We need the transmitter half of a light barrier: a small sensor that sends an infrared beam to a separate receiver, for conveyors, doors and packaging machines. Installers bolt it up, often from a ladder, wire it to whatever supply is there and aim it. Plan on 30,000 a year. The receiver comes later in the same body. It needs its own place to look out beside our beam, and settings on top that the user can reach and then close up watertight again.

It should reach 30 m. Supply is 24 to 240 V, AC or DC, at under 2 W, over a two-core cable with no earth. The cable is 7 to 10 mm thick with wires up to 2.5 mm², and the cable fitting has to be M16 x 1.5. The installer decides on site whether the cable leaves at the back or downward, and the same sensor must do both. A 50 N tug on the cable mustn't pull anything out. No screws or covers should drop off when he opens it to wire up. He also wants a green supply light that he can see from above and from the sides.

With the cable out of the back, keep it within 35 mm wide, 105 high and 105 deep, cable fitting included, and under 150 g. Existing brackets take M5 bolts across the body, in a row along its foot, 21.5 or 52 mm apart. It has to be IP65 and work from -25 to +55 °C. We have our own assembly and electronics lines, and suppliers nearby for sheet metal, castings, plastics, rubber, machining, printing and catalogue hardware.

The designer's answer:

## What the brief asks of the body

Positions are from the middle of the lower front edge: x across, y to the rear, z up.

- **Aim.** Over 30 m, a 0.1 mm sideways error between emitter and a lens of 20 mm focal length moves the beam 0.1 / 20 x 30 m = 150 mm. Lens and emitter must sit on one rigid piece.
- **Cable pull.** 50 N acts level or downward.
- **No earth.** Mains parts need double or reinforced insulation, which a plastic body helps to give, and the screws must stay outside the sealed room.
- **Brackets.** Bolts cross the foot of the body, so the sealed room starts above them.

## Choices that set the layout

| Question | Taken | Alternative and why it loses |
|---|---|---|
| Body | One-piece plastic box, open at the front | Two side halves: a seam of about 2 x (67 + 90) = 314 mm that crosses the bolts and the cable entry. The window's joint is about 214 mm |
| Body material | Flame-retardant plastic | Cast metal: heavier, and a touchable metal body on mains needs the earth wire we don't have, or double insulation inside it |
| Cable direction | A lower rear corner that turns half round on a 45° axis | Two fixed entries: a plug for the installer to seal, and a 13 mm boss always under the base. 94.5 + 13 = 107.5 mm breaks the 105 mm limit |
| Lens | Separate, behind a plain window | Lens moulded into the window: the window needs 0.25 mm of room at each end, and a shift of that size moves the beam 0.38 m at 30 m |
| Supply | Off-line step-down converter to 12 V | Dropping resistor: the emitter averages 0.2 A x 5 µs / 100 µs = 10 mA, and 228 V x 10 mA = 2.3 W is over the limit |

## A beam that stays aimed

The lens is 20 mm across with a focal length of 20 mm. The emitter's 44° beam is 2 x 20 x tan 22° = 16 mm wide there, so the lens catches its core. The lens is bonded to a black carrier whose tapered tunnel ends in the LED's seat. A web ties that seat to the circuit board, so the LED's legs carry nothing.

The carrier sits on four ribs in the housing and is heat-staked on four 1.6 mm studs. If an installer leans with 30 N on the terminal screw at x 5, z 60, the nearest stud takes 30 x 44.5 / 65.3 x 15 / 20 = 15 N, or 15 / 2.0 mm² = about 8 MPa. Above the lens the carrier is blank, which leaves the receiver's place free behind the same window.

The red acrylic window is 77 mm high. Acrylic grows about 45 millionths per degree more than the housing, so cooling by 45 K shifts it 77 x 45 x 0.000045 = 0.16 mm. It therefore gets elastic glue in a 1.1 x 0.8 mm channel, 0.25 mm of room at each end, and two latches that hold it while the glue cures.

## Bolts below, mains above

Nut pockets on both sides are 8.4 mm across flats at the mouth and 8.2 at the seat of the 13 mm deep ones, so a spanner isn't needed on the nut. The pockets end at z = 10.2 and the room starts at 11.8, which leaves a 1.6 mm wall. A fourth bolt place in the housing is high at the rear, behind its own bulkhead.

The board stands parallel to the sides, where it can be up to 39.7 mm wide; crosswise it would get about 25 mm. A cranked shield covers it from the rear. The terminal block passes through on a tongue of the board, with its screws facing the installer and its wire entries below.

## The corner that turns

The entry head carries an 18.8 mm spigot in a 19 mm socket. Its outline is symmetrical about the 45° axis, so it fits flush both ways, and its kinked ends key it against turning.

Either way the cable leaves, a straight pull puts 50 x cos 45° = 35 N along the spigot. A fork-shaped clip behind the socket takes this under the spigot's collar. The spigot's weakest ring, 15 mm outside and 11 inside, sees 35 / 82 mm² = 0.4 MPa. A downward tug on a rearward cable is worse: it levers the head about its lower kink and loads the spigot with up to 50 x 45.3 / 9.6 = 236 N. Clip, collar and spigot have yet to be worked out at that load.

The clip slides 8 mm to release the head and clicks over two ribs, so it stays drawn. The shut cover stands 0.3 mm behind the clip's tab. The clip can't work loose, and the cover won't shut unless the clip is home.

## Covers on hooks and pins

The terminal cover hangs on a 3.5 mm bar in two hooks. A flat thins the bar to 3.0 mm, which passes the 3.1 mm gap at the hooks' noses at about 47° only. With the sensor upside down, the open cover would slip out there and drop. So a cap is glued across each hook's mouth once the cover hangs in it. The bar meets the caps after about 1 mm, and would need 4.5 mm to come free. Each cap is glued at both ends, to the hook and to the housing's rear face, because the bar presses between them. If someone tugs at one edge of the cover with 20 N, the nearer cap takes 20 x (15 + 9.5) / 19 = 26 N. The glue on the rear face bears 26 x 1.95 / 3.7 = 14 N of it, or 14 / (1 x 4.8) = 2.9 MPa, and the glue on the hook less. The clear lid over the top deck swings 116° on two pins. A light pipe brings the green LED's light up into a dome that stands 3 mm above the crown.

Each cover has one captive M3 screw. It clamps a brass sleeve onto a brass insert, so no plastic creeps under the preload.

## Materials and processes at 30,000 a year

| Pieces | Material | Process | What it asks |
|---|---|---|---|
| Housing, terminal cover, entry head | PBT-GF30 V0 | Injection moulding | Draft, pockets that core thick places; socket and spigot bored after moulding, which saves slanted cores |
| Hook caps | PBT-GF30 V0 | Injection moulding | Flat below and 1 mm high, so they need no draft |
| Window, lens | Acrylic | Injection moulding, polished steel | Hidden gates, long packing for the lens |
| Lid, light pipe | Clear PC | Injection moulding, polished steel | Slides for the lid's pivot holes |
| Carrier, shield | PC V0 | Injection moulding, two plates | No undercuts |
| Entry clip | PA6-GF30 V0 | Injection moulding | Springs in the plane of the plate |
| Gland screw, thrust washer | PA6-GF30, PA6 | Injection moulding | Thread in split slides |
| Gaskets, gland seal | Silicone, NBR | Rubber moulding | Flash off the sealing lines |
| Screw sleeves | Brass C360 | Turning | Flange faced in a second collet |
| Label | PET | Die cutting | Round corners |
| Board | FR4, 1.6 mm | Etched, placed, soldered | Mains copper kept apart |

Bought: LED, terminal block, M3 captive screws, inserts, 2 x 8 grooved pins and a 15.5 x 2 O-ring.

## Building it from the front

1. Heat-set the inserts in the housing.
2. Fit O-ring, seal, washer and gland screw to the entry head, push it in, and slide the clip on from the front.
3. Solder and test the board. Bond board and lens to the carrier, and the shield to the board, in a jig that aims the beam.
4. Slide this group in and heat-stake the studs.
5. Glue and snap on the window; bond the light pipe.
6. Fit lid and cover with their sleeves, gaskets, hinge pins and screws. Glue the two caps onto the hooks and against the housing's rear face, through the slots in the shut cover.
7. Test for leaks, insulation and beam, then label.

## Verdict on each target

| Target | Result |
|---|---|
| 35 x 105 x 105 mm, cable rearward | Met: 30 x 94.5 x 92 with the gland screw slack |
| Under 150 g | 130 g estimated; to be weighed |
| 30 m range | To be tested |
| 24 to 240 V, under 2 W | About 0.5 W estimated; the mains stage isn't in the model yet and needs a bench test |
| Two-core, no earth | Plastic body, screws outside the sealed room; insulation to be tested |
| M16 x 1.5, cable 7 to 10 mm | Thread met; passage 10.5 mm or more, except in the rubber seal, whose 9 mm bore must stretch over a 10 mm cable. Grip to be tested at both cable sizes |
| 2.5 mm² wires | Met by the terminal block, rated for 2.5 mm² |
| Rear or downward cable | Met: the head clips in either way, half a turn apart |
| 50 N pull | Not shown: clip, collar and spigot must be worked out at 236 N, and thickened if they fail; the seal's grip on the cable is to be tested |
| Nothing drops when opened | Open until the hook caps' glue is tested: they are there to keep the cover on, upside down too. The screws stay in their sleeves unless they are wound on through the thread |
| Green light from above and sides | Dome stands proud; the green LED is still to be modelled, and brightness to be tested |
| M5 bolts 21.5 or 52 mm apart | Met: 5.4 mm holes at y 9, 30.5 and 61 |
| IP65 | Squeeze: lid gasket 23 to 27%, cover gasket 20 to 27%, O-ring 20 to 30% with the spigot off centre. Jet test to follow |
| -25 to +55 °C | To be tested |
| Receiver in the same body | Blank optical place and sealed top deck provided |

Weak spots I accept, except the last:

- The cover's bar has 0.15 mm of play, so that moulding scatter can't wedge and crack the hooks. The gasket pays for it in squeeze.
- With the cable rearward, the cover opens only 77° before it leans on the gland screw.
- Turned down, the gland reaches 23.5 mm below the base.
- The 52 mm bolt place is in the entry head, so that bolt must come out before the head is turned, and the head is then loose in the hand.
- Staked and bonded insides can't be repaired; a failed unit is replaced.
- A broken terminal cover comes off only if its two hook caps are broken away.
- With the sensor upside down, the cover's bar sinks 1 mm into the hooks' mouths at about 47° and sticks there. The cover must be pushed back up into the hooks before it opens further; forcing it could crack a hook. This must change: deeper caps, with taller slots to let them in, have to stop the bar from sinking.

design.py (build123d, millimetres) builds the pieces and their assembly, and ends with product, the parts list, where each made piece names the folder of its shop programs. Its other words: bodies: what moves as one, the first standing still; joins: how the copies of a body hold; joints: a tree, each at 0 in the pose drawn; after: joints that move first; holds_by: the pair that keeps a setting, or hand, or load; stops: copies that meet at the end of a range; followers: pushed along until they touch; order: each copy with the way it comes from, and how far; show: about six seconds of the product at work; stands: false if it is held, hung or bolted down; mounted: what a wall, door or bench holds; set: formed after fitting; comes_out: pulls right out; bends: pressed aside as the other moves; limbs: a latch, tab or flap that bends as part of its piece; yearly: how many are made in a year; spec: the ratings, loads, sizes and flows of such a product; turn: leaves its place by turning. Part 1 of 2:

FILE: design.py
"""Compact photoelectric through-beam transmitter, 24-240 V AC/DC, with screw terminals.

x runs across the width, y from the window to the rear, z up from the base.
The shell's pieces share the housing's origin: the middle of its lower front edge.
"""
from math import radians, sqrt, tan

from build123d import *


# Body
WIDTH, DEPTH, SIDE = 30, 67, 90  # measured on the flat sides
HALF = WIDTH / 2
CROWN, BOW = 1.5, 1.5  # the top is crowned, the lips bow forward
WALL, THIN = 2, 1.5
DRAFT, CORE_DRAFT = 1, 0.5
SLOPE, CORE_SLOPE = tan(radians(DRAFT)), tan(radians(CORE_DRAFT))
PLAY, SEAM, SLACK = 0.2, 0.1, 0.3  # SLACK where a board's thickness or two spacings add up
FAR = 120  # cutters end outside the body
FLOOR, CEILING, ROOM_R = 11.8, 84.5, 2.5
BACK = 63.5  # the housing's rear face, under the cover
BULKHEAD_Y, BULKHEAD_Z = 52.5, 75.4  # keeps the upper bolt outside the sealed room
TOP_POCKET = [(4.3, 86.7), (8.2, 86.7), (8.6, 88.2), (11, 88.2), (11, 89.6), (4.3, 90)]  # x, z: it cores the top from behind
BASE_POCKETS = [(2.1, 1.6, 7.2), (39.2, 5.2, 9.5)]  # y, length, depth: they core the base

# Fixing places for M5 bolts and ISO 4032 nuts
NUT_AF, BOLT_D = 8.4, 5.4  # draft leaves 8.2 across flats at the nut's seat
NUT_DEPTH = 13
BOLT_Z = 6
FIXINGS = [(9, BOLT_Z, 0, 0), (21.5, BOLT_Z, 4, 0), (30.5, BOLT_Z, 0, 0), (58.3, BOLT_Z + 76, 1, 90, 5.5)]  # y, z, slot, angle, a shallower pocket

# Sides
SWEEP = [(BACK, 70), (60.3, 61), (57.4, 53), (50.9, 32)]  # the long line, on its way to the entry head
BELLY = (58.4, 41.5)
CHEEK_T = 1.1
LINE_W, LINE_DEPTH = 0.4, 0.3
PANEL_Y, PANEL_Z = 43.5, (25, 76)
LABEL_AT, LABEL_L, LABEL_H, LABEL_R, LABEL_T = (33, 71.8), 37.5, 7.5, 0.5, 0.2

# Window and optics
SILL, LINTEL = 9, 86.5
RIM = [(4.5, SILL), (7.3, 48), (8.5, LINTEL)]  # the window's joint, seen from the side
PANE_Y, PANE_R = 0.5, 1.2
GLUE_W, GLUE_LINE, END_GAP = 1.1, 0.8, 0.25  # a channel for elastic glue inside the land on which the window seats
LATCH_X, LATCH_Z, LATCH_W, LATCH_END = 11.7, 59.5, 7, 16.5  # the window's two eyes
BARB_Y, BARB_W, BARB_H, BARB_L, FINGER_T = 14.2, 3, 0.4, 2, 1.2  # the carrier's barbs catch in them
STUD_X, STUD_Z = 10, 15.5
STUDS = [(x, z) for x in (-STUD_X, STUD_X) for z in (STUD_Z, FLOOR + CEILING - STUD_Z)]
STUD_D, STUD_HEAD_D, STUD_HEAD_H = 1.6, 2.8, 0.9
RIB_T, RIB_H = 1.8, 4  # each stud stands on a rib that seats the carrier
BEAM_Z, LENS_D, LENS_PLATE = 37, 20, (25.4, 24.5)
FOCAL, INDEX, AIR_GAP = 20, 1.485, 0.5  # acrylic in the infrared; the lens stands clear of the pane
LENS_Y = PANE_Y + WALL + AIR_GAP
CARRIER_Y = LENS_Y + THIN
CARRIER_BACK = CARRIER_Y + THIN
SKIRT_END, TUNNEL_END, LED_SEAT_L, LEDGE = 11, 31.5, 6, 1.2
LED_D, LED_L, LED_FLANGE_D, LED_FLANGE_T, LED_PITCH, LED_BEND, LEAD = 5, 7.6, 5.8, 1, 2.54, 2, 0.5  # T-1 3/4 lamp

# Board, shield and terminals
BOARD_X, BOARD_T, BOARD_Z = 8, 1.6, (17.3, 78.5)
TAB_L, TAB_W, BOARD_R = 5, 5, 0.6
BOARD_FRONT = CARRIER_BACK + TAB_L
FRONT_TABS, REAR_TAB = (22.5, 72), 23
TUNNEL_NOTCH = (5, 13)
SHIELD_Y = BULKHEAD_Y - THIN - SLACK
SHIELD = [(36.5, FLOOR + 0.5), (36.5, 33), (SHIELD_Y, 45), (SHIELD_Y, 76.6)]  # its front face
SHIELD_W, GUIDE_X, GUIDE_TOP = 24.8, 10.9, 29.5  # two guides keep the entry clip on its seat
TERMINAL_AT, TERMINAL_PITCH, TERMINAL_SIZE = (48, 60), 5, (11, 18, 15.3)
TERMINAL_PIN, TERMINAL_HOLE, TERMINAL_OVERHANG, WIRE_DOWN, PIN_OUT = 1, 1.4, 15, 7.5, 1.4
TONGUE_L = 9  # the board carries the block through the shield

# Top and lid
SEAT = 86.5
LIP_BACK, LIP_CROWN = 5.5, 0.2
PIVOT_Y, PIVOT_Z, BARREL_R, BARREL_HALF, EAR_R = 12, 88, 2.3, 12.5, 2.5
PIN_D, PIN_L = 2, 8  # ISO 8741: its leading half is grooved and bites in the barrel, the plain half carries the ear
LID_END, LID_SWING = 47.5, 116
FRAME_Y, FRAME, FRAME_W, FRAME_H = 27.5, (25, 23), 2.7, 0.4
DOME_Y, DOME_W, DOME_L, DOME_H, DOME_LEAN = 21.8, 10, 8.5, 3, 10
LID_POCKET_AT, LID_POCKET = (9.5, 43.2), (7.6, 5)
GRIP = (2.6, 2.4, 0.4)
LID_SCREW_Y, LID_SCREW_Z, HEAD_ROOM_D = 46.5, 89.5, 8
LID_BEVEL = 1.2
NOTCH_W, NOTCH_END = 5.5, 53
DECK, DECK_DEPTH = (18, 16.6), 0.5
PIPE_Y, PIPE_W, PIPE_T, PIPE_Z = 22.6, 3, 2.4, (75, 91.5)
PIPE_REACH, PIPE_RIM, PIPE_FLANGE_T = BOARD_X - THIN, 1.2, 1.2

# Captive M3 screws: each clamps a brass sleeve onto a heat-set insert
SCREW_D, SCREW_PITCH, SCREW_L, SCREW_THREAD, NECK_D = 3, 0.5, 10, 4.5, 2  # DIN 7964
SCREW_HEAD_D, SCREW_HEAD_H = 5.6, 2.4
INSERT_D, INSERT_L, BOSS_D = 4, 4, 8  # the insert's knurl stands proud of INSERT_D
SLEEVE_D, SLEEVE_L, SLEEVE_BORE, SLEEVE_GRIP, SLEEVE_BITE = 5, 6.5, 3.3, 3, 0.02  # the sleeve is knurled likewise
FLANGE_D, FLANGE_T, KEEPER_L = 6.5, 0.6, 1.2  # the tapped keeper leaves the undone screw 0.8 of free travel
LID_UNDO, COVER_UNDO = [360 * way / SCREW_PITCH for way in (30, 45)]

# Round-cord gaskets
CORD, GROOVE_W, GROOVE_DEPTH = 2, 2.6, 1.45
LAND = GROOVE_W / 2 + 1.1  # from a groove's middle across its wall
STRETCH = 0.5  # each ring is this much smaller than its groove's inner wall, and clings to it
LID_LOOP = (22.6, 20.8, 3)  # centre line: width, length, corner
COVER_LOOP, COVER_LOOP_Z = (22.6, 37.5, 4), 54.3

# Terminal cover
BAR_R = (DEPTH - BACK) / 2
BAR_Y, BAR_Z = BACK + BAR_R, 28.5
HOOK_X, HOOK_W, HOOK_T, HOOK_Z = 9.5, 5, 2.2, (24.5, 31.3)
HOOK_ROOM, COVER_SWING = 4.4, 77
HOOK_PLAY = 0.15  # behind the shut cover's bar, so that it can't wedge the hooks; the gasket takes it up
BAR_FLAT, FITTING_ANGLE = 1.25, 47  # the bar's flats pass the hooks' noses at this angle only
CAP_W, CAP_H = HOOK_W - PLAY, 1  # a cap closes each hook's mouth once the cover hangs in it
GATE_RELIEF = (8, 6.5, 0.4)  # room in the cradle for the stub of the cover's gate
COVER_SCREW_Y, COVER_SCREW_Z = 73, 82
SPINE_W = 12
SPINE = [(DEPTH, SIDE + CROWN + 0.2), (COVER_SCREW_Y, 87.5), (COVER_SCREW_Y, 72), (71.3, 52), (DEPTH, 34)]

# Entry head: the lower rear corner; with its clip drawn it is pulled out, turned half round and pushed home
CORNER, KINK, SWIVEL = 23, 8.2, 15
HEAD_OUTLINE = [(DEPTH, 0), (DEPTH - CORNER, 0), (DEPTH - 2 * SWIVEL + KINK, KINK), (DEPTH - KINK, 2 * SWIVEL - KINK), (DEPTH, CORNER)]
ENTRY = Plane((0, DEPTH - SWIVEL, SWIVEL), x_dir=(1, 0, 0), z_dir=(0, -1, 1))
HEAD_FIXING = (DEPTH - BOLT_Z, BOLT_Z, 0, 90, 10)
HEAD_POCKET_Y, HEAD_POCKET = 51.2, (26.4, 8.4)
HEAD_PIT_AT, HEAD_PIT = (10, 62.3, 12.5), (6, 5.6)
SOCKET_D, SOCKET_L, SPIGOT_BORE, SHELF_Z = 19, 6, 11, 27
SOCKET_PIT_AT, SOCKET_PIT = (12.1, 16), (2.4, 9.5)  # two pits core the socket's thick wall
SPIGOT_D = SOCKET_D - PLAY
ROOT_FROM, ROOT_TO, ROOT_ANGLE = -3.2, 0.9, 48  # a cone at the spigot's root keeps 1.5 of wall over the passage
RING_ID, RING_CORD, RING_GROOVE_D, RING_GROOVE = 15.5, 2, 16, (2.3, 5)
CLIP_GROOVE_D, COLLAR_D, COLLAR_T = 15, 17.6, 1.4
CLIP_W, CLIP_T, CLIP_TIP, CLIP_BACK, CLIP_STROKE = 24.6, 1.5, -3, 11, 8
SPRING_T, SPRING_L, NUB_R, DETENT, DETENT_R = 1, 9, 1, 0.35, 3.5  # its nubs click over a rib of each side wall
SPRING_X, SPRING_ROOT = CLIP_W / 2 - NUB_R, CLIP_BACK - SPRING_L
TAB_X, TAB_Z = (-8, -2), (38.5, 43)  # its pull tab lies in the terminal opening
CLIP_SEAT = ENTRY.offset(SOCKET_L)
SPIGOT_L = SOCKET_L + CLIP_T + PLAY + COLLAR_T
GLAND_Z, ENTRY_D, ENTRY_END = 15.5, 21, 80
GLAND_D, GLAND_PITCH, GLAND_L, GLAND_AF, GLAND_HEX_H = 16, 1.5, 10, 20, 5.5  # M16 x 1.5, EN 60423
PASSAGE_D, THREAD_DEPTH = 10.5, 8  # for cables of 7 to 10
ELBOW = ENTRY.offset((GLAND_Z - SWIVEL) * sqrt(2))
SEAL_D, SEAL_BORE, SEAL_L, SEAL_SKIN, SEAL_SQUEEZE, WASHER_T = 14, 9, 6, 0.8, 2, 1  # a cable of 7 is gripped from 1.4 of squeeze on
SEAL_Y = DEPTH + 1
GLAND_Y = SEAL_Y + SEAL_L + WASHER_T

BOARD_PLANE = Plane((BOARD_X + BOARD_T, 0, 0), x_dir=(0, 1, 0), z_dir=(-1, 0, 0))
LED_AT = (TUNNEL_END + LED_FLANGE_T + LED_BEND, BEAM_Z)
LOW = (Align.CENTER, Align.CENTER, Align.MIN)
HIGH = (Align.CENTER, Align.CENTER, Align.MAX)


def rearward(y, z=0):
    """A sketch plane across the body that faces the rear."""
    return Plane((0, y, z), x_dir=(-1, 0, 0), z_dir=(0, 1, 0))


def forward(y, z=0):
    """A sketch plane across the body that faces the front."""
    return Plane((0, y, z), x_dir=(1, 0, 0), z_dir=(0, -1, 0))


def outline(*points):
    """A polygon that faces up, whichever way its points run."""
    face = Face(Wire.make_polygon(points))
    return face if face.normal_at().Z > 0 else -face


def rounded(width, length, corner):
    """A rectangle with round corners."""
    with BuildSketch() as shape:
        RectangleRounded(width, length, corner)
    return shape.face()


def across(profile, x0=-WIDTH, x1=WIDTH):
    """A side profile (y, z), drawn out from x0 to x1."""
    return Solid.extrude((Plane.YZ.offset(x0) * profile).face(), (x1 - x0, 0, 0))


def both_sides(profile, x0, x1=WIDTH):
    """A side profile from x0 outward, left and right."""
    return [across(profile, x0, x1), across(profile, -x1, -x0)]


def crowned(crown=CROWN, foot=0, lift=0):
    """The body's cross-section above foot."""
    top = SIDE + lift
    with BuildSketch() as section:
        with BuildLine():
            Polyline((-HALF, top), (-HALF, foot), (HALF, foot), (HALF, top))
            ThreePointArc((HALF, top), (0, top + crown), (-HALF, top))
        make_face()
    return section.face()


def under_crown(lift):
    """All that lies under the top's curve, raised by lift."""
    return Solid.extrude(rearward(0) * crowned(lift=lift), (0, DEPTH, 0))


def before_lips():
    """All that lies in front of the bowed lips."""
    with BuildPart() as front:
        with BuildSketch():
            with BuildLine():
                ThreePointArc((-HALF, 0), (0, -BOW), (HALF, 0))
                Polyline((HALF, 0), (FAR, 0), (FAR, -FAR), (-FAR, -FAR), (-FAR, 0), (-HALF, 0))
            make_face()
        extrude(amount=FAR, both=True)
    return front.part


def mouth(shift=0):
    """The room between the lips, in front of the window's joint."""
    rim = [(y + shift, z) for y, z in RIM]
    with BuildSketch() as profile:
        with BuildLine():
            ThreePointArc(*rim)
            Polyline(rim[2], (-BOW - 1, LINTEL + (rim[2][0] + BOW + 1) * SLOPE), (-BOW - 1, SILL - (rim[0][0] + BOW + 1) * SLOPE), rim[0])
        make_face()
    return across(profile.face())


def bore_section(y, grow=0):
    """The housing's inner section as it starts, laid at y."""
    return rearward(y, (FLOOR + CEILING) / 2) * rounded(WIDTH - 2 * WALL + 2 * grow, CEILING - FLOOR + 2 * grow, ROOM_R + grow)


def room():
    """The housing's hollow, which narrows toward the rear."""
    offset_45 = DEPTH - 2 * SWIVEL - SOCKET_L * sqrt(2)
    with BuildPart() as hollow:
        extrude(bore_section(0), BACK - WALL, taper=CORE_DRAFT)
        add(across(outline((offset_45, 0), (offset_45 + SHELF_Z, SHELF_Z), (DEPTH, SHELF_Z + 0.3), (DEPTH, 0))), mode=Mode.SUBTRACT)
        add(across(outline((BULKHEAD_Y, FAR), (BULKHEAD_Y, BULKHEAD_Z), (DEPTH, BULKHEAD_Z - 0.3), (DEPTH, FAR))), mode=Mode.SUBTRACT)
    return hollow.part


def ribs():
    """Four ribs along the side walls; their front ends seat the carrier."""
    with BuildPart() as rails:
        with BuildSketch(rearward(CARRIER_BACK, (FLOOR + CEILING) / 2)):
            with GridLocations(WIDTH - 2 * WALL, FLOOR + CEILING - 2 * STUD_Z, 2, 2):
                Rectangle(2 * RIB_H, RIB_T)
        extrude(amount=BULKHEAD_Y - CARRIER_BACK + 1, taper=-CORE_DRAFT)
    return rails.part


def root_cone():
    """The cone between the entry head and its spigot."""
    r, length = SPIGOT_D / 2, ROOT_TO - ROOT_FROM
    return Solid.make_cone(r + length * tan(radians(ROOT_ANGLE)), r, length, ENTRY.offset(ROOT_FROM))


def top_pockets():
    """They core the top from behind: one on each side of the nail notch, and a shorter one between them."""
    (inner, low), (_, high) = TOP_POCKET[0], TOP_POCKET[-1]
    with BuildPart() as pockets:
        with BuildSketch(forward(BACK)):
            add(outline(*TOP_POCKET))
            mirror(about=Plane.YZ)
        extrude(amount=BACK - LID_END - WALL, taper=CORE_DRAFT)
        with BuildSketch(forward(BACK, (low + high) / 2)):
            Rectangle(2 * inner + 2, high - low - 0.6)
        extrude(amount=BACK - NOTCH_END - THIN, taper=DRAFT)
    return pockets.part


def cheek(gap=0):
    """The side profile of the cover's cheeks."""
    top, upper, tip, belly, foot = [(y - gap, z) for y, z in (*SWEEP[:3], BELLY, (BACK, BAR_Z))]
    with BuildSketch() as profile:
        with BuildLine():
            ThreePointArc(top, upper, tip)
            ThreePointArc(tip, belly, foot)
            Polyline(foot, (BAR_Y, BAR_Z), (BAR_Y, top[1]), top)
        make_face()
    return profile.face()


def corner(gap=0):
    """The entry head's share of the body. Its inner faces lean from the middle, for draft."""
    _, foot, low, high, top = HEAD_OUTLINE
    lean = HALF * 0.01
    with BuildPart() as wedge:
        with BuildSketch(Plane.YZ):
            add(outline((DEPTH, 0), (foot[0] - gap, 0), (low[0] - gap, low[1] - gap), (high[0] + gap, high[1] + gap), (DEPTH, top[1] + gap)))
        extrude(amount=Vector(HALF, lean, -lean).length, dir=(HALF, lean, -lean))
        mirror(about=Plane.YZ)
        Box(2 * WIDTH, 2 * DEPTH, FAR, align=LOW, mode=Mode.INTERSECT)
    return wedge.part


def fixing(y, z, slot, angle, depth=NUT_DEPTH):
    """A bolt hole or slot with a nut pocket on each side."""
    side = NUT_AF / sqrt(3)
    half = [(side / 2 + slot / 2, -NUT_AF / 2), (side + slot / 2, 0), (side / 2 + slot / 2, NUT_AF / 2)]
    with BuildPart() as cutter:
        with BuildSketch(Plane.YZ.offset(-HALF)):
            with Locations(Location((y, z), angle)):
                Polygon(*half, *[(-u, -v) for u, v in half], align=None)
        extrude(amount=depth, taper=CORE_DRAFT)
        mirror(about=Plane.YZ)
        with BuildSketch(Plane.YZ):
            with Locations(Location((y, z), angle)):
                SlotCenterToCenter(slot, BOLT_D) if slot else Circle(BOLT_D / 2)
        extrude(amount=HALF, both=True)
    return cutter.part


def loop(size, width):
    """A band of that width along a gasket's centre line."""
    with BuildSketch() as band:
        RectangleRounded(size[0] + width, size[1] + width, size[2] + width / 2)
        RectangleRounded(size[0] - width, size[1] - width, size[2] - width / 2, mode=Mode.SUBTRACT)
    return band.face()


def within(size):
    """The opening that a gasket's groove and its inner wall leave."""
    return rounded(size[0] - 2 * LAND, size[1] - 2 * LAND, max(size[2] - LAND, 1))


def sleeve_hole():
    """The seat of a screw's sleeve, which is heat-set like an insert: z = 0 under the screw's head."""
    with BuildPart() as hole:
        Cylinder((FLANGE_D + PLAY) / 2, FLANGE_T, align=HIGH)
        Cylinder((SLEEVE_D - SLEEVE_BITE) / 2, SLEEVE_GRIP, align=HIGH)
    return hole.part


def insert_hole():
    """A blind hole for an M3 heat-set insert: z = 0 at its mouth."""
    with BuildPart() as hole:
        Cylinder(INSERT_D / 2, INSERT_L, align=HIGH)
        Cylinder((SCREW_D + PLAY) / 2, INSERT_L + 0.5, align=HIGH)
    return hole.part


LID_SCREW = Plane((0, LID_SCREW_Y, LID_SCREW_Z))
COVER_SCREW = rearward(COVER_SCREW_Y, COVER_SCREW_Z)


def make_housing(reamed=True, staked=True):
    with BuildPart() as housing:
        # Block with a crowned top; the upper lip flattens toward the hinge
        loft([rearward(-BOW - 1) * crowned(), rearward(LIP_BACK + 1.5) * crowned(LIP_CROWN)])
        extrude(rearward(LIP_BACK + 1.5) * crowned(), DEPTH - PLAY - LIP_BACK - 1.5)
        add(before_lips(), mode=Mode.SUBTRACT)

        # Window joint
        add(mouth(), mode=Mode.SUBTRACT)

        # Lid seat, hinge barrel and the ears' notches
        with BuildSketch(mode=Mode.PRIVATE) as seat:
            add(outline((LIP_BACK - 3.5, SIDE + 1.8), (PIVOT_Y - 3, PIVOT_Z + PLAY), (PIVOT_Y, PIVOT_Z + PLAY), (PIVOT_Y, SEAT),
                        (LID_END + PLAY, SEAT), (LID_END + PLAY + 10 * SLOPE, SEAT + 10), (LIP_BACK, SEAT + 10)))
        with BuildSketch(mode=Mode.PRIVATE) as barrel:
            with Locations((PIVOT_Y, PIVOT_Z)):
                ear_notch = Circle(EAR_R + PLAY, mode=Mode.PRIVATE)
                Circle(BARREL_R)
                Rectangle(2 * BARREL_R, PIVOT_Z - SEAT, align=(Align.CENTER, Align.MAX))
        add(across(seat.face()), mode=Mode.SUBTRACT)
        add(across(barrel.face(), -BARREL_HALF, BARREL_HALF))
        add(both_sides(ear_notch.face(), BARREL_HALF), mode=Mode.SUBTRACT)
        with Locations(*[Plane((s * HALF, PIVOT_Y, PIVOT_Z), z_dir=(s, 0, 0)) for s in (-1, 1)]):
            Cylinder(PIN_D / 2, PIN_L + 0.5, align=HIGH, mode=Mode.SUBTRACT)

        # Rear face with the cover's cradle and the cheeks' recesses; trough for the entry head
        with BuildSketch(mode=Mode.PRIVATE) as cradle:
            add(outline((BACK, FAR), (BACK, BAR_Z - BAR_R - PLAY), (FAR, BAR_Z - BAR_R - PLAY - 1), (FAR, FAR)))
            fillet(cradle.vertices().group_by(Axis.X)[0].sort_by(Axis.Y)[0], BAR_R - PLAY)
        add(across(cradle.face()), mode=Mode.SUBTRACT)
        with BuildSketch(rearward(BACK - GATE_RELIEF[2], BAR_Z - BAR_R + PLAY)):
            Rectangle(*GATE_RELIEF[:2], align=(Align.CENTER, Align.MIN))
        extrude(amount=BAR_R, taper=-DRAFT, mode=Mode.SUBTRACT)
        add(both_sides(cheek(PLAY), HALF - CHEEK_T - SEAM), mode=Mode.SUBTRACT)
        add(corner(SEAM), mode=Mode.SUBTRACT)
        add(root_cone().translate(ENTRY.z_dir * SEAM), mode=Mode.SUBTRACT)

        # Hooks: their faces draw the cover's bar home, and their noses keep it
        (foot, top), back, nose, bed = HOOK_Z, DEPTH + HOOK_T, BAR_Y + BAR_FLAT + SEAM, BAR_Z - BAR_R - 2 * PLAY
        hook = outline((BAR_Y, foot), (back, foot + PLAY), (back, top - 1.8), (back - 1.4, top), (nose, top), (nose, BAR_Z + 1.3),
                       (DEPTH + HOOK_PLAY, BAR_Z + 0.7), (DEPTH + HOOK_PLAY, BAR_Z - 1), (DEPTH - 1, bed), (BAR_Y, bed))
        add(both_sides(hook, HOOK_X - HOOK_W / 2, HOOK_X + HOOK_W / 2))

        # Hollow, with ribs and heat-staked studs for the carrier
        add(room() - ribs(), mode=Mode.SUBTRACT)
        add(ribs() & Solid.extrude(bore_section(0, -PLAY), (0, PIVOT_Y, 0)))
        with Locations(*[forward(CARRIER_Y, z).shift_origin((x, CARRIER_Y, z)) for x, z in STUDS]):
            Cylinder(STUD_D / 2, THIN, align=HIGH)
            if staked:
                Cylinder(STUD_HEAD_D / 2, STUD_HEAD_H, align=LOW)
            else:
                Cylinder(STUD_D / 2, STUD_HEAD_H * (STUD_HEAD_D / STUD_D) ** 2, align=LOW)

        # Detent ribs for the entry clip, midway along its nubs' travel, and the boss of the lid's screw
        nub = CLIP_SEAT.from_local_coords((0, CLIP_BACK - NUB_R + CLIP_STROKE / 2, CLIP_T / 2))
        with BuildSketch(rearward(BULKHEAD_Y, nub.Z), mode=Mode.PRIVATE) as detents:
            with GridLocations(CLIP_W + 2 * (DETENT_R - DETENT), 1, 2, 1):
                Circle(DETENT_R)
            Rectangle(WIDTH - 2 * THIN, 2 * DETENT_R, mode=Mode.INTERSECT)
        extrude(detents.sketch, BACK - WALL - BULKHEAD_Y + 0.5, dir=(0, 1, 0))
        insert_top = LID_SCREW_Z - SLEEVE_L
        for d, foot in ((SLEEVE_D + 4, insert_top - THIN), (BOSS_D - 0.5, insert_top - INSERT_L - WALL)):
            with BuildSketch(Plane.XY.offset(CEILING + 0.5)):
                with Locations((0, LID_SCREW_Y)):
                    Circle(d / 2)
                    Polygon((-d / 2, 0), (d / 2, 0), (d / 2 + 7 * SLOPE, 7), (-d / 2 - 7 * SLOPE, 7), align=None)
            extrude(amount=foot - CEILING - 0.5)

        # Top: sunken deck with the light pipe's slot, screw recess and nail notch
        with BuildSketch(Plane.XY.offset(SEAT)):
            with Locations((0, FRAME_Y)):
                RectangleRounded(*DECK, THIN)
        extrude(amount=-DECK_DEPTH, mode=Mode.SUBTRACT)
        with Locations((0, PIPE_Y, SEAT)):
            Box(2 * PIPE_REACH + PLAY, PIPE_T + PLAY, 2 * WALL, align=HIGH, mode=Mode.SUBTRACT)
        with BuildSketch(Plane.XY.offset(SEAT + 10)):
            with Locations((0, LID_SCREW_Y)):
                Circle(HEAD_ROOM_D / 2 + 0.7)
        extrude(amount=-10, taper=DRAFT, mode=Mode.SUBTRACT)
        with BuildSketch(Plane.XY.offset(SIDE + WALL)):
            with Locations((0, NOTCH_END)):
                RectangleRounded(NOTCH_W, NOTCH_END - LID_SCREW_Y, 0.5, align=(Align.CENTER, Align.MAX))
        extrude(amount=SEAT - SIDE - WALL, taper=DRAFT, mode=Mode.SUBTRACT)
        with Locations(LID_SCREW.offset(-SLEEVE_L)):
            Cone(SLEEVE_D / 2 + 0.2, SLEEVE_D / 2 + 0.5, SEAT - insert_top, align=LOW, mode=Mode.SUBTRACT)
            add(insert_hole(), mode=Mode.SUBTRACT)

        # Rear: terminal opening, boss of the cover's screw, socket for the entry head
        extrude(forward(BACK, COVER_LOOP_Z) * within(COVER_LOOP), WALL, mode=Mode.SUBTRACT)
        with BuildSketch(rearward(BACK, COVER_SCREW_Z)):
            Circle(BOSS_D / 2)
        extrude(amount=COVER_SCREW_Y - SLEEVE_L - BACK, taper=DRAFT)
        with Locations(COVER_SCREW.offset(-SLEEVE_L)):
            add(insert_hole(), mode=Mode.SUBTRACT)
        with BuildSketch(forward(BACK - 1, COVER_SCREW_Z)):  # the hole runs on across the upper bolt's slot, and cores the lid screw's boss
            Circle((SCREW_D + PLAY) / 2)
        extrude(amount=BACK - 1 - BULKHEAD_Y + THIN, taper=DRAFT, mode=Mode.SUBTRACT)
        with BuildPart(mode=Mode.SUBTRACT):
            with BuildSketch(forward(BACK, SOCKET_PIT_AT[1])):
                with GridLocations(2 * SOCKET_PIT_AT[0], 1, 2, 1):
                    RectangleRounded(*SOCKET_PIT, 0.6)
            extrude(amount=CORNER, taper=CORE_DRAFT)
            split(bisect_by=CLIP_SEAT.offset(-WALL), keep=Keep.BOTTOM)
        if reamed:  # the socket is cut after moulding, as the moulds have no slanted cores
            with Locations(ENTRY):
                Cylinder(SOCKET_D / 2, SOCKET_L + 1, align=LOW, mode=Mode.SUBTRACT)

        add(top_pockets(), mode=Mode.SUBTRACT)

        # Fixing places, and pockets under the base
        for place in FIXINGS:
            add(fixing(*place), mode=Mode.SUBTRACT)
        for y, length, depth in BASE_POCKETS:
            with BuildSketch():
                with Locations((0, y)):
                    RectangleRounded(WIDTH - 2 * WALL, length, 0.6)
            extrude(amount=depth, taper=DRAFT, mode=Mode.SUBTRACT)

        # Lines on both sides, and the label's recess
        with BuildSketch(mode=Mode.PRIVATE) as lines:
            with BuildLine():
                ThreePointArc(SWEEP[2], SWEEP[3], HEAD_OUTLINE[2])
            trace(line_width=LINE_W)
            with Locations((PANEL_Y, sum(PANEL_Z) / 2)):
                Rectangle(PANEL_Y, PANEL_Z[1] - PANEL_Z[0], align=(Align.MAX, Align.CENTER))
            with Locations((PANEL_Y - LINE_W, sum(PANEL_Z) / 2)):
                Rectangle(PANEL_Y, PANEL_Z[1] - PANEL_Z[0] - 2 * LINE_W, align=(Align.MAX, Align.CENTER), mode=Mode.SUBTRACT)
        for line in lines.faces():
            add(both_sides(line, HALF - LINE_DEPTH), mode=Mode.SUBTRACT)
        with BuildSketch(Plane.YZ.offset(-HALF)):
            with Locations(LABEL_AT):
                Rectangle(LABEL_L + 2 * PLAY, LABEL_H + 2 * PLAY)
        extrude(amount=LINE_DEPTH, mode=Mode.SUBTRACT)
    return housing.part


def make_label():
    with BuildPart() as label:
        with BuildSketch():
            RectangleRounded(LABEL_L, LABEL_H, LABEL_R)
        extrude(amount=LABEL_T)
    return label.part


def straps(outer):
    """The window's two latches: straps with an eye."""
    inner, root = LATCH_X - SEAM, PANE_Y + WALL
    with BuildPart() as pair:
        with BuildSketch(rearward(root, LATCH_Z)):
            with GridLocations(inner + outer, 1, 2, 1):
                Rectangle(outer - inner, LATCH_W)
        extrude(amount=LATCH_END - root, taper=CORE_DRAFT)
        with Locations((0, BARB_Y + PLAY, LATCH_Z)):
            Box(WIDTH, BARB_L + 2 * PLAY, BARB_W + 3 * PLAY, align=(Align.CENTER, Align.MAX, Align.CENTER), mode=Mode.SUBTRACT)
    return pair.part


def make_window():
    back, inside = RIM[2][0], PANE_Y + WALL
    with BuildPart() as window:
        with BuildSketch(forward(back, (SILL + LINTEL) / 2)):
            Rectangle(WIDTH, LINTEL - SILL - 2 * END_GAP)
        extrude(amount=back - PANE_Y, taper=CORE_DRAFT)
        fillet(window.edges().filter_by(Axis.Z).group_by(Axis.Y)[0], PANE_R)
        extrude(bore_section(inside), back, taper=-CORE_DRAFT, mode=Mode.SUBTRACT)
        # Latches, rooted in the side walls
        add(straps(HALF - 1))
        # Land and glue channel
        add(mouth(), mode=Mode.INTERSECT)
        add(Solid.extrude(bore_section(0, GLUE_W), (0, PIVOT_Y, 0)) - mouth(-GLUE_LINE), mode=Mode.SUBTRACT)
        add(straps(HALF - WALL - PLAY))
    return window.part


def make_lens():
    """Flat toward the window, hyperbolic toward the LED: the beam leaves parallel."""
    vertex_r = FOCAL * (INDEX - 1)
    sag = lambda r: r * r / (vertex_r + sqrt(vertex_r**2 + (INDEX**2 - 1) * r * r))
    top = THIN + sag(LENS_D / 2)
    with BuildPart() as lens:
        with BuildSketch():
            RectangleRounded(*LENS_PLATE, 0.5)
        extrude(amount=THIN)
        with BuildSketch(Plane.XZ):
            with BuildLine():
                Spline(*[(r, top - sag(r)) for r in (LENS_D / 2 * k / 8 for k in range(9))])
                Polyline((LENS_D / 2, THIN), (0, THIN), (0, top))
            make_face()
        revolve(axis=Axis.Z)
    return lens.part


def tunnel(wall):
    """The light's cone from the LED's seat to the lens, with a wall round it."""
    mouth_r, seat_r = LENS_D / 2 + PLAY + wall, (LED_D + PLAY) / 2 + wall
    with BuildPart() as cone:
        with BuildSketch(Plane.XY.offset(BEAM_Z)):
            add(outline((0, CARRIER_Y), (mouth_r, CARRIER_Y), (seat_r + LED_SEAT_L * SLOPE, TUNNEL_END - LED_SEAT_L), (seat_r, TUNNEL_END), (0, TUNNEL_END)))
        revolve(axis=Axis((0, 0, BEAM_Z), (0, 1, 0)))
    return cone.part


def make_carrier():
    with BuildPart() as carrier:
        # Plate and skirt, notched for the housing's ribs and the window's latches
        extrude(bore_section(CARRIER_Y, -PLAY), SKIRT_END - CARRIER_Y, taper=CORE_DRAFT)
        extrude(bore_section(CARRIER_BACK, -PLAY - 1.3), SKIRT_END, taper=-CORE_DRAFT, mode=Mode.SUBTRACT)
        with BuildSketch(rearward(CARRIER_BACK)):
            with Locations(*STUDS):
                Rectangle(2 * RIB_H, RIB_T + 3 * PLAY)
        extrude(amount=SKIRT_END, taper=-DRAFT, mode=Mode.SUBTRACT)
        with BuildSketch(rearward(CARRIER_Y, LATCH_Z)):
            with GridLocations(WIDTH, 1, 2, 1):
                Rectangle(2 * (HALF - LATCH_X + SLACK), LATCH_W + 3 * PLAY)
        extrude(amount=SKIRT_END, taper=-CORE_DRAFT, mode=Mode.SUBTRACT)
        # Barbed fingers for the latches
        face, inner = LATCH_X - PLAY, LATCH_X - PLAY - FINGER_T
        with BuildSketch(Plane.XY.offset(LATCH_Z)):
            add(outline((inner - SEAM, CARRIER_Y), (face - SEAM, CARRIER_Y), (face, BARB_Y - BARB_L), (LATCH_X + BARB_H, BARB_Y - 0.5), (LATCH_X + BARB_H, BARB_Y), (inner, BARB_Y)))
            mirror(about=Plane.YZ)
        extrude(amount=BARB_W / 2, both=True)
        # Two ledges for the lens plate, one under the top edge, and the light tunnel
        with BuildSketch(forward(CARRIER_Y, BEAM_Z)):
            with GridLocations(1, LENS_PLATE[1] + PLAY + LEDGE, 1, 2):
                Rectangle(LENS_PLATE[0] - 1, LEDGE)
            with Locations((0, CEILING - PLAY - BEAM_Z)):
                Rectangle(WIDTH - 2 * (WALL + ROOM_R), LEDGE, align=(Align.CENTER, Align.MAX))
        extrude(amount=THIN - PLAY)
        add(tunnel(THIN - SEAM))
        # A web ties the LED's seat to the board, so that the LED's legs carry nothing
        with BuildPart():
            with BuildSketch(rearward(CARRIER_BACK, BEAM_Z)):
                Rectangle(WIDTH, THIN + SEAM)
            extrude(amount=TUNNEL_END - CARRIER_BACK, taper=CORE_DRAFT)
            Box(BOARD_X, FAR, FAR, align=Align.MIN, mode=Mode.INTERSECT)
        add(tunnel(0), mode=Mode.SUBTRACT)
        # Sockets for the board's tabs, holes for the studs
        for z in FRONT_TABS:
            with BuildSketch(rearward(CARRIER_BACK, z)):
                with Locations((-BOARD_X - BOARD_T / 2 - 0.8, 0)):
                    Rectangle(BOARD_T + 4.4, TAB_W + 2.8)
            extrude(amount=TAB_L - 1, taper=DRAFT)
            with BuildSketch(rearward(CARRIER_BACK, z)):
                with Locations((-BOARD_X - BOARD_T / 2, 0)):
                    Rectangle(BOARD_T + SLACK, TAB_W + SLACK + PLAY)
            extrude(amount=TAB_L - 1, taper=-CORE_DRAFT, mode=Mode.SUBTRACT)
        with Locations(rearward(CARRIER_Y)):
            with Locations(*STUDS):
                Cylinder((STUD_D + SLACK) / 2, THIN, align=LOW, mode=Mode.SUBTRACT)
    return carrier.part


def board_outline():
    """The board's corners as (y, z), with its tabs and the notch for the tunnel."""
    def jog(y, z, depth, width):
        return [(y, z - width / 2), (y + depth, z - width / 2), (y + depth, z + width / 2), (y, z + width / 2)]

    low, knee, shoulder, high = SHIELD
    rear = [(low[0], BOARD_Z[0]), *jog(low[0], REAR_TAB, THIN, TAB_W), (knee[0], knee[1] + 1), (shoulder[0], shoulder[1] + 1),
            *jog(high[0], TERMINAL_AT[1], TONGUE_L, TERMINAL_SIZE[2] - 2 * BOARD_R), (high[0], BOARD_Z[1])]
    front = [(BOARD_FRONT, BOARD_Z[0]), *jog(BOARD_FRONT, FRONT_TABS[0], -TAB_L, TAB_W), *jog(BOARD_FRONT, BEAM_Z, *TUNNEL_NOTCH),
             *jog(BOARD_FRONT, FRONT_TABS[1], -TAB_L, TAB_W), (BOARD_FRONT, BOARD_Z[1])]
    return rear + front[::-1]


def make_board():
    with BuildPart() as board:
        with BuildSketch():
            add(outline(*[(y, -z) for y, z in board_outline()]))
            fillet(vertices(), BOARD_R)
            for (y, z), pitch, d in ((TERMINAL_AT, TERMINAL_PITCH, TERMINAL_HOLE), (LED_AT, LED_PITCH, 0.9)):
                with Locations((y, -z - pitch / 2), (y, -z + pitch / 2)):
                    Circle(d / 2, mode=Mode.SUBTRACT)
        extrude(amount=BOARD_T)
    return board.part


def make_led():
    """z = 0 at the flange's front; the legs are bent toward +x."""
    with BuildPart() as led:
        Cylinder(LED_D / 2, LED_L - LED_D / 2, align=LOW)
        with Locations((0, 0, LED_L - LED_D / 2)):
            Sphere(LED_D / 2)
        Cylinder(LED_FLANGE_D / 2, LED_FLANGE_T, align=HIGH)
        with GridLocations(1, LED_PITCH, 1, 2):
            Box(LEAD, LEAD, LED_FLANGE_T + LED_BEND, align=HIGH)
            with Locations((LEAD / 2, 0, -LED_FLANGE_T - LED_BEND)):
                Box(BOARD_X + BOARD_T + PIN_OUT + LEAD / 2, LEAD, LEAD, align=(Align.MAX, Align.CENTER, Align.CENTER))
    return Rot(0, 0, 180) * led.part


def make_terminal():
    """Stands on z = 0, one pole above the other; the screwdriver comes from +x, the wires from +y."""
    high, long, wide = TERMINAL_SIZE
    with BuildPart() as block:
        with Locations((TERMINAL_OVERHANG, 0)):
            Box(long, wide, high, align=(Align.MAX, Align.CENTER, Align.MIN))
        with GridLocations(1, TERMINAL_PITCH, 1, 2):
            Cylinder(TERMINAL_PIN / 2, BOARD_T + PIN_OUT, align=HIGH)
        for z in ((high - TERMINAL_PITCH) / 2, (high + TERMINAL_PITCH) / 2):
            with Locations(Plane((TERMINAL_OVERHANG - WIRE_DOWN, wide / 2, z), x_dir=(1, 0, 0), z_dir=(0, 1, 0))):
                Box(4, 3, 10, align=HIGH, mode=Mode.SUBTRACT)
            with Locations(Plane((TERMINAL_OVERHANG, 0, z), z_dir=(1, 0, 0))):
                Cylinder(1.9, 1.5, align=HIGH, mode=Mode.SUBTRACT)
                Box(0.7, 3.4, 2.3, align=HIGH, mode=Mode.SUBTRACT)
    return block.part


def make_shield():
    high, _, wide = TERMINAL_SIZE
    low, knee, shoulder, top = SHIELD
    rib_top = STUD_Z + RIB_T / 2 + 4 * PLAY
    with BuildPart() as shield:
        # Cranked plate with openings for the terminals, the board's tab and the housing's ribs
        add(across(outline(*SHIELD, (top[0] + THIN, top[1]), (shoulder[0] + THIN, shoulder[1] - 0.7), (knee[0] + THIN, knee[1] - 0.7), (low[0] + THIN, low[1]))))
        with BuildSketch(rearward(0)):
            with Locations((0, (low[1] + top[1]) / 2)):
                RectangleRounded(SHIELD_W, top[1] - low[1], ROOM_R)
            with Locations(((high - BOARD_T) / 2 - BOARD_X, TERMINAL_AT[1])):
                Rectangle(high + BOARD_T + SLACK, wide + SLACK, mode=Mode.SUBTRACT)
            with Locations((-BOARD_X - BOARD_T / 2, REAR_TAB)):
                Rectangle(BOARD_T + SLACK, TAB_W + 2 * BOARD_R, mode=Mode.SUBTRACT)
            with GridLocations(WIDTH, 1, 2, 1):
                Rectangle(2 * (HALF - STUD_X + THIN), 2 * rib_top, mode=Mode.SUBTRACT)
        extrude(amount=DEPTH, mode=Mode.INTERSECT)
        # Guides over the entry clip
        with BuildPart():
            with BuildSketch(rearward(low[0] + THIN, (rib_top + GUIDE_TOP) / 2)):
                with GridLocations(2 * GUIDE_X, 1, 2, 1):
                    Rectangle(THIN + SEAM, GUIDE_TOP - rib_top)
            extrude(amount=BULKHEAD_Y + WALL - low[0] - THIN, taper=CORE_DRAFT)
            split(bisect_by=CLIP_SEAT.offset(CLIP_T + SLACK))
    return shield.part


def make_light_pipe():
    """An elbow with a 45 degree mirror: it leads the green LED's light up into the dome. Its flange is bonded on the deck."""
    r, (low, top), deck = PIPE_W / 2, PIPE_Z, SEAT - DECK_DEPTH
    with BuildPart() as pipe:
        with BuildSketch():
            add(outline((-r, top), (-r, low + r), (r, low - r), (PIPE_REACH, low - r), (PIPE_REACH, low + r), (r, low + r), (r, top)))
            with Locations((0, deck)):
                Rectangle(2 * PIPE_REACH, THIN, align=(Align.CENTER, Align.MAX))
            fillet(vertices().group_by(Axis.Y)[-1], 1)
        extrude(amount=PIPE_T / 2, both=True)
        with Locations((0, deck)):
            Box(2 * (PIPE_REACH + PIPE_RIM), PIPE_FLANGE_T, PIPE_T + 2 * PIPE_RIM, align=(Align.CENTER, Align.MIN, Align.CENTER))
    return pipe.part


def dome(inset):
    """The lid's dome, less a wall of inset."""
    radius = (DOME_W**2 / 4 + DOME_H**2) / (2 * DOME_H)
    top, lean = SIDE + CROWN + DOME_H, (DOME_H + 2) * tan(radians(DOME_LEAN))
    y0, y1, foot = DOME_Y - DOME_L / 2 + inset, DOME_Y + DOME_L / 2 - inset, SIDE + CROWN - 0.6 - inset
    with BuildPart() as shape:
        with Locations(rearward(DOME_Y, top - radius)):
            Cylinder(radius - inset, 2 * DOME_L)
        add(across(outline((y0, foot), (y1, foot), (y1 - lean, top + 1), (y0 + lean, top + 1))), mode=Mode.INTERSECT)
    return shape.part


def make_lid():
    front = PIVOT_Y + EAR_R + PLAY
    with BuildPart() as lid:
        extrude(rearward(front) * crowned(foot=SEAT), LID_END - front)
        add(across(outline((front, SEAT), (LID_END, SEAT), (LID_END - 10 * SLOPE, SEAT + 10), (front + LID_BEVEL + 4, SIDE + CROWN + 4),
                           (front + SEAM, SIDE + CROWN - LID_BEVEL))), mode=Mode.INTERSECT)
        # Ears
        with BuildSketch(mode=Mode.PRIVATE) as ear:
            with Locations((PIVOT_Y, PIVOT_Z)):
                Circle(EAR_R)
            add(outline((PIVOT_Y, SEAT), (front + 2, SEAT), (front + 2, SIDE), (PIVOT_Y, PIVOT_Z + EAR_R - SEAM)))
            with Locations((PIVOT_Y, PIVOT_Z)):
                Circle((PIN_D + PLAY) / 2, mode=Mode.SUBTRACT)
        add(both_sides(ear.face(), BARREL_HALF + PLAY, HALF))
        # Raised frame and dome
        add(Solid.extrude(Pos(0, FRAME_Y, SIDE - 1) * loop((FRAME[0] - FRAME_W, FRAME[1] - FRAME_W, 2), FRAME_W), (0, 0, 5)) & under_crown(FRAME_H))
        add(dome(0))
        # Underside: view on the deck, gasket groove, pockets beside the screw
        with BuildPart(mode=Mode.SUBTRACT):
            view = extrude(Pos(0, FRAME_Y, SEAT) * within(LID_LOOP), 8, taper=DRAFT)
            with BuildSketch(Plane.XY.offset(SEAT)):
                with Locations(LID_POCKET_AT, (-LID_POCKET_AT[0], LID_POCKET_AT[1])):
                    RectangleRounded(*LID_POCKET, 0.6)
            extrude(amount=6, taper=DRAFT)
            add(under_crown(-THIN), mode=Mode.INTERSECT)
        add(dome(THIN) & view, mode=Mode.SUBTRACT)
        extrude(Pos(0, FRAME_Y, SEAT) * loop(LID_LOOP, GROOVE_W), GROOVE_DEPTH, dir=(0, 0, 1), mode=Mode.SUBTRACT)
        # Screw seat; finger grips
        with Locations(LID_SCREW):
            Cylinder(HEAD_ROOM_D / 2, LID_SCREW_Z - SEAT, align=HIGH)
            add(sleeve_hole(), mode=Mode.SUBTRACT)
        with Locations(LID_SCREW.offset(-FLANGE_T)):
            Cylinder(HEAD_ROOM_D / 2 + PLAY, 3, align=LOW, mode=Mode.SUBTRACT)
        with Locations(*[(s * HALF, LID_POCKET_AT[1] + 0.5, (SEAT + SIDE) / 2) for s in (-1, 1)]):
            Box(2 * GRIP[2], *GRIP[:2], mode=Mode.SUBTRACT)
    return lid.part


def make_gasket(groove):
    less = GROOVE_W - CORD + STRETCH
    width, length, corner = groove[0] - less, groove[1] - less, groove[2] - less / 2
    with BuildPart() as gasket:
        with BuildSketch(Plane.XZ):
            with Locations((width / 2, 0)):
                Circle(CORD / 2)
        sweep(path=rounded(width, length, corner).wire())
    return gasket.part


def spine(inset):
    """The ridge down the cover's back, less a wall of inset."""
    peak, brow, chest, waist, tail = [(y - inset, z - inset * (k < 2)) for k, (y, z) in enumerate(SPINE)]
    root = BAR_Y - 2 * inset
    with BuildPart() as ridge:
        with BuildSketch(Plane.YZ):
            with BuildLine():
                Polyline(tail, (root, tail[1] - 0.2), (root, peak[1] + 0.2 * bool(inset) - 0.5 * (not inset)), peak, brow, chest)
                ThreePointArc(chest, waist, tail)
            make_face()
        extrude(amount=HALF, both=True)
        with BuildSketch(rearward(BACK - 2)):
            Rectangle(SPINE_W - 2 * inset + 0.3, 2 * FAR)
        extrude(amount=HALF, taper=DRAFT, mode=Mode.INTERSECT)
    return ridge.part


def make_cover():
    land = COVER_LOOP_Z + COVER_LOOP[1] / 2
    with BuildPart() as cover:
        extrude(rearward(BACK) * crowned(foot=BAR_Z), DEPTH - BACK)
        with Locations(Plane.YZ):
            with Locations((BAR_Y, BAR_Z)):
                Cylinder(BAR_R, WIDTH)
        add(both_sides(cheek(), HALF - CHEEK_T - 1, HALF))
        # Draft on the flanks and inside the cheeks
        lean = 10 * CORE_SLOPE
        with BuildSketch():
            add(outline((HALF - lean, BAR_Y - 10), (HALF, BAR_Y), (HALF - lean, BAR_Y + 10), (0, BAR_Y + 10), (0, BACK), (HALF - CHEEK_T, BACK), (HALF - CHEEK_T + lean, BACK - 10)))
            mirror(about=Plane.YZ)
        extrude(amount=FAR, mode=Mode.INTERSECT)
        add(spine(0))
        # Inside: hollow ridge, crossed by the gasket's land
        with BuildPart(mode=Mode.SUBTRACT):
            add(spine(THIN))
            for z in (land, land - COVER_LOOP[1]):
                add(across(outline((BACK, z - LAND), (FAR, z - LAND - 1), (FAR, z + LAND + 1), (BACK, z + LAND))), mode=Mode.SUBTRACT)
        extrude(rearward(BACK, COVER_LOOP_Z) * within(COVER_LOOP), THIN, mode=Mode.SUBTRACT)
        with BuildSketch(rearward(BACK, land + LAND)):
            RectangleRounded(WIDTH - 2 * WALL, SIDE - THIN - land - LAND, 1, align=(Align.CENTER, Align.MIN))
        extrude(amount=THIN, mode=Mode.SUBTRACT)
        extrude(rearward(BACK, COVER_LOOP_Z) * loop(COVER_LOOP, GROOVE_W), GROOVE_DEPTH, dir=(0, 1, 0), mode=Mode.SUBTRACT)
        # Screw boss, and slots for the housing's hooks, in which the bar has its flats
        with Locations(COVER_SCREW):
            Cylinder(SPINE_W / 2 - 1, SLEEVE_GRIP, align=HIGH)
            add(sleeve_hole(), mode=Mode.SUBTRACT)
        with BuildSketch(mode=Mode.PRIVATE) as slot:
            with Locations((BAR_Y, BAR_Z)):
                Rectangle(4 * BAR_R, HOOK_ROOM, align=(Align.CENTER, Align.MIN))
                Circle(BAR_R, mode=Mode.SUBTRACT)
                with PolarLocations(BAR_FLAT, 1, FITTING_ANGLE):
                    Rectangle(1, 2 * BAR_FLAT, align=(Align.MIN, Align.CENTER))
        add(both_sides(slot.face(), HOOK_X - HOOK_W / 2 - PLAY, HOOK_X + HOOK_W / 2 + PLAY), mode=Mode.SUBTRACT)
    return cover.part


def make_cap():
    """It bridges a hook's mouth, from the housing's rear face to the hook's top, inside the turning cover's slot."""
    top, nose, end = HOOK_Z[1], BAR_Y + BAR_FLAT + SEAM, DEPTH + HOOK_T - 1.4
    with BuildPart() as cap:
        add(across(outline((BACK, top), (end, top), (end, top + CAP_H / 2), (nose, top + CAP_H), (BACK, top + CAP_H)), -CAP_W / 2, CAP_W / 2))
    return cap.part


def passage():
    """The cable's level way through the entry head, round-nosed at the elbow."""
    r, elbow = PASSAGE_D / 2, ELBOW.origin.Y
    with BuildPart() as way:
        with BuildSketch(Plane.XY.offset(GLAND_Z)):
            with BuildLine():
                Polyline((0, elbow - r), (0, SEAL_Y), (r + (SEAL_Y - elbow) * CORE_SLOPE, SEAL_Y), (r, elbow))
                RadiusArc((r, elbow), (0, elbow - r), r)
            make_face()
        revolve(axis=Axis((0, 0, GLAND_Z), (0, 1, 0)))
    return way.part

def make_head(drilled=True):
    steps = [(SPIGOT_D, ROOT_TO, RING_GROOVE[0]), (RING_GROOVE_D, *RING_GROOVE), (SPIGOT_D, RING_GROOVE[1], SOCKET_L),
             (CLIP_GROOVE_D, SOCKET_L, SPIGOT_L - COLLAR_T), (COLLAR_D, SPIGOT_L - COLLAR_T, SPIGOT_L)]
    with BuildPart() as head:
        add(corner())
        with BuildSketch(rearward(DEPTH, GLAND_Z)):
            Circle(ENTRY_D / 2)
        extrude(amount=ENTRY_END - DEPTH, taper=CORE_DRAFT)
        # Spigot with grooves for the O-ring and the clip
        add(root_cone())
        for d, start, end in steps:
            with Locations(ENTRY.offset(start)):
                Cylinder(d / 2, end - start, align=LOW)
        # Gland thread, seal seat and the cable's passage
        with Locations(rearward(ENTRY_END, GLAND_Z)):
            Cylinder(GLAND_D / 2, THREAD_DEPTH, align=HIGH, mode=Mode.SUBTRACT)
            Cone((SEAL_D + SEAM) / 2, (SEAL_D + 4 * SEAM) / 2, ENTRY_END - SEAL_Y, align=HIGH, mode=Mode.SUBTRACT)
        add(passage(), mode=Mode.SUBTRACT)
        if drilled:  # the spigot's bore is cut after moulding, as the moulds have no slanted cores
            with Locations(ELBOW):
                Cylinder(SPIGOT_BORE / 2, SPIGOT_L, align=LOW, mode=Mode.SUBTRACT)
        add(fixing(*HEAD_FIXING), mode=Mode.SUBTRACT)
        # Pockets from below and from above keep the walls even
        with BuildPart(mode=Mode.SUBTRACT):
            with BuildSketch():
                with Locations((0, HEAD_POCKET_Y)):
                    RectangleRounded(*HEAD_POCKET, 0.8)
            extrude(amount=CORNER, taper=DRAFT)
            with Locations(rearward(DEPTH, GLAND_Z)):
                Cylinder(PASSAGE_D / 2 + THIN, 2 * CORNER, mode=Mode.SUBTRACT)
            with BuildSketch(Plane.XY.offset(GLAND_Z)):
                Rectangle(PASSAGE_D + 2 * THIN, 2 * FAR)
            extrude(amount=SWIVEL, taper=-DRAFT, mode=Mode.SUBTRACT)
            split(bisect_by=ENTRY.offset(-WALL), keep=Keep.BOTTOM)
        with BuildSketch(Plane((0, *HEAD_PIT_AT[1:]))):
            with GridLocations(2 * HEAD_PIT_AT[0], 1, 2, 1):
                RectangleRounded(*HEAD_PIT, 0.8)
        extrude(amount=SWIVEL, taper=-DRAFT, mode=Mode.SUBTRACT)
    return head.part


def tab_path():
    """The underside of the clip's pull tab as (y, z): up the rear wall, out through the opening, and up to a lip.
    The shut cover stands just behind the lip, and keeps the clip home."""
    stem, lip = BACK - WALL - CLIP_STROKE / sqrt(2), BACK + THIN - SLACK
    heel = CLIP_SEAT.origin.Z + stem - CLIP_SEAT.origin.Y
    return [(stem - CLIP_T, heel - CLIP_T), (stem, heel), (stem, TAB_Z[0]), (lip, TAB_Z[0]), (lip, TAB_Z[1])]


def make_clip():
    """A fork that slides under the spigot's collar, with two detent springs and a pull tab."""
    half, gap = CLIP_W / 2, (CLIP_GROOVE_D + PLAY) / 2
    spring, root = SPRING_X + SPRING_T / 2, SPRING_ROOT
    slit = spring - 2 * SPRING_T
    path = tab_path()
    with BuildPart() as clip:
        with BuildSketch():
            add(outline((0, 0), (gap, 0), (gap, CLIP_TIP + 1), (gap + 0.6, CLIP_TIP), (half, CLIP_TIP), (half, root - 1), (spring, root), (spring, CLIP_BACK - NUB_R),
                        (spring - SPRING_T, CLIP_BACK - NUB_R), (spring - SPRING_T, root), (slit, root), (slit, CLIP_BACK - 3), (slit - 1.5, CLIP_BACK), (0, CLIP_BACK)))
            with Locations((SPRING_X, CLIP_BACK - NUB_R)):
                Circle(NUB_R)
            mirror(about=Plane.YZ)
            Circle(gap, mode=Mode.SUBTRACT)
        extrude(amount=CLIP_T)
        upper = [(y - CLIP_T, min(z + CLIP_T, TAB_Z[1])) for y, z in path[:1:-1]]
        add(CLIP_SEAT.to_local_coords(across(outline(*path, *upper), *TAB_X)))
    return clip.part


def make_gland_screw():
    """z = 0 at its tip."""
    with BuildPart() as screw:
        Cylinder(GLAND_D / 2, GLAND_L, align=LOW)
        chamfer(screw.edges().sort_by(Axis.Z)[0], 0.8)
        with BuildSketch(Plane.XY.offset(GLAND_L)):
            RegularPolygon(GLAND_AF / 2, 6, major_radius=False, rotation=90)
        extrude(amount=GLAND_HEX_H, taper=DRAFT)
        with BuildSketch(Plane.XZ):
            r, top = PASSAGE_D / 2, GLAND_L + GLAND_HEX_H
            add(outline((0, 0), (r, 0), (r + PLAY, GLAND_L - 1), (r + 1.5, GLAND_L + 1), (r + 2, top), (0, top)))
        revolve(axis=Axis.Z, mode=Mode.SUBTRACT)
    return screw.part


def make_washer():
    with BuildPart() as washer:
        Cylinder(SEAL_D / 2, WASHER_T, align=LOW)
        Hole(PASSAGE_D / 2)
    return washer.part


def make_seal():
    """A sleeve for cables of 7 to 10; its skin keeps dirt out until a cable pierces it. It seals once the gland screw is tightened."""
    with BuildPart() as seal:
        Cylinder(SEAL_D / 2, SEAL_L, align=LOW)
        with Locations((0, 0, SEAL_SKIN)):
            Cylinder(SEAL_BORE / 2, SEAL_L, align=LOW, mode=Mode.SUBTRACT)
    return seal.part


def make_screw():
    """Captive pan head screw: z = 0 under its head."""
    with BuildPart() as screw:
        Cylinder(SCREW_HEAD_D / 2, SCREW_HEAD_H, align=LOW)
        fillet(screw.edges().sort_by(Axis.Z)[-1], 0.9)
        Cylinder(NECK_D / 2, SCREW_L, align=HIGH)
        with Locations((0, 0, -SCREW_L)):
            Cylinder(SCREW_D / 2, SCREW_THREAD, align=LOW)
        with Locations((0, 0, SCREW_HEAD_H)):
            Box(SCREW_HEAD_D, 0.8, 0.8, align=HIGH, mode=Mode.SUBTRACT)
            Box(0.8, 3.2, 1.5, align=HIGH, mode=Mode.SUBTRACT)
            Cone(0.5, 1.4, 1.5, align=HIGH, mode=Mode.SUBTRACT)
    return screw.part


def make_sleeve():
    """It takes the screw's clamping force off the plastic, and its tapped end keeps the screw: z = 0 under the screw's head."""
    with BuildPart() as sleeve:
        Cylinder(SLEEVE_D / 2, SLEEVE_L, align=HIGH)
        chamfer(sleeve.edges().sort_by(Axis.Z)[0], PLAY)
        Cylinder(FLANGE_D / 2, FLANGE_T, align=HIGH)
        Hole(SCREW_D / 2)
        with Locations((0, 0, -KEEPER_L)):
            Cylinder(SLEEVE_BORE / 2, SLEEVE_L, align=HIGH, mode=Mode.SUBTRACT)
    return sleeve.part


def make_insert():
    with BuildPart() as insert:
        Cylinder(INSERT_D / 2, INSERT_L, align=HIGH)
        Hole(SCREW_D / 2)
    return insert.part


def make_pin():
    with BuildPart() as pin:
        Cylinder(PIN_D / 2, PIN_L, align=LOW)
    return pin.part
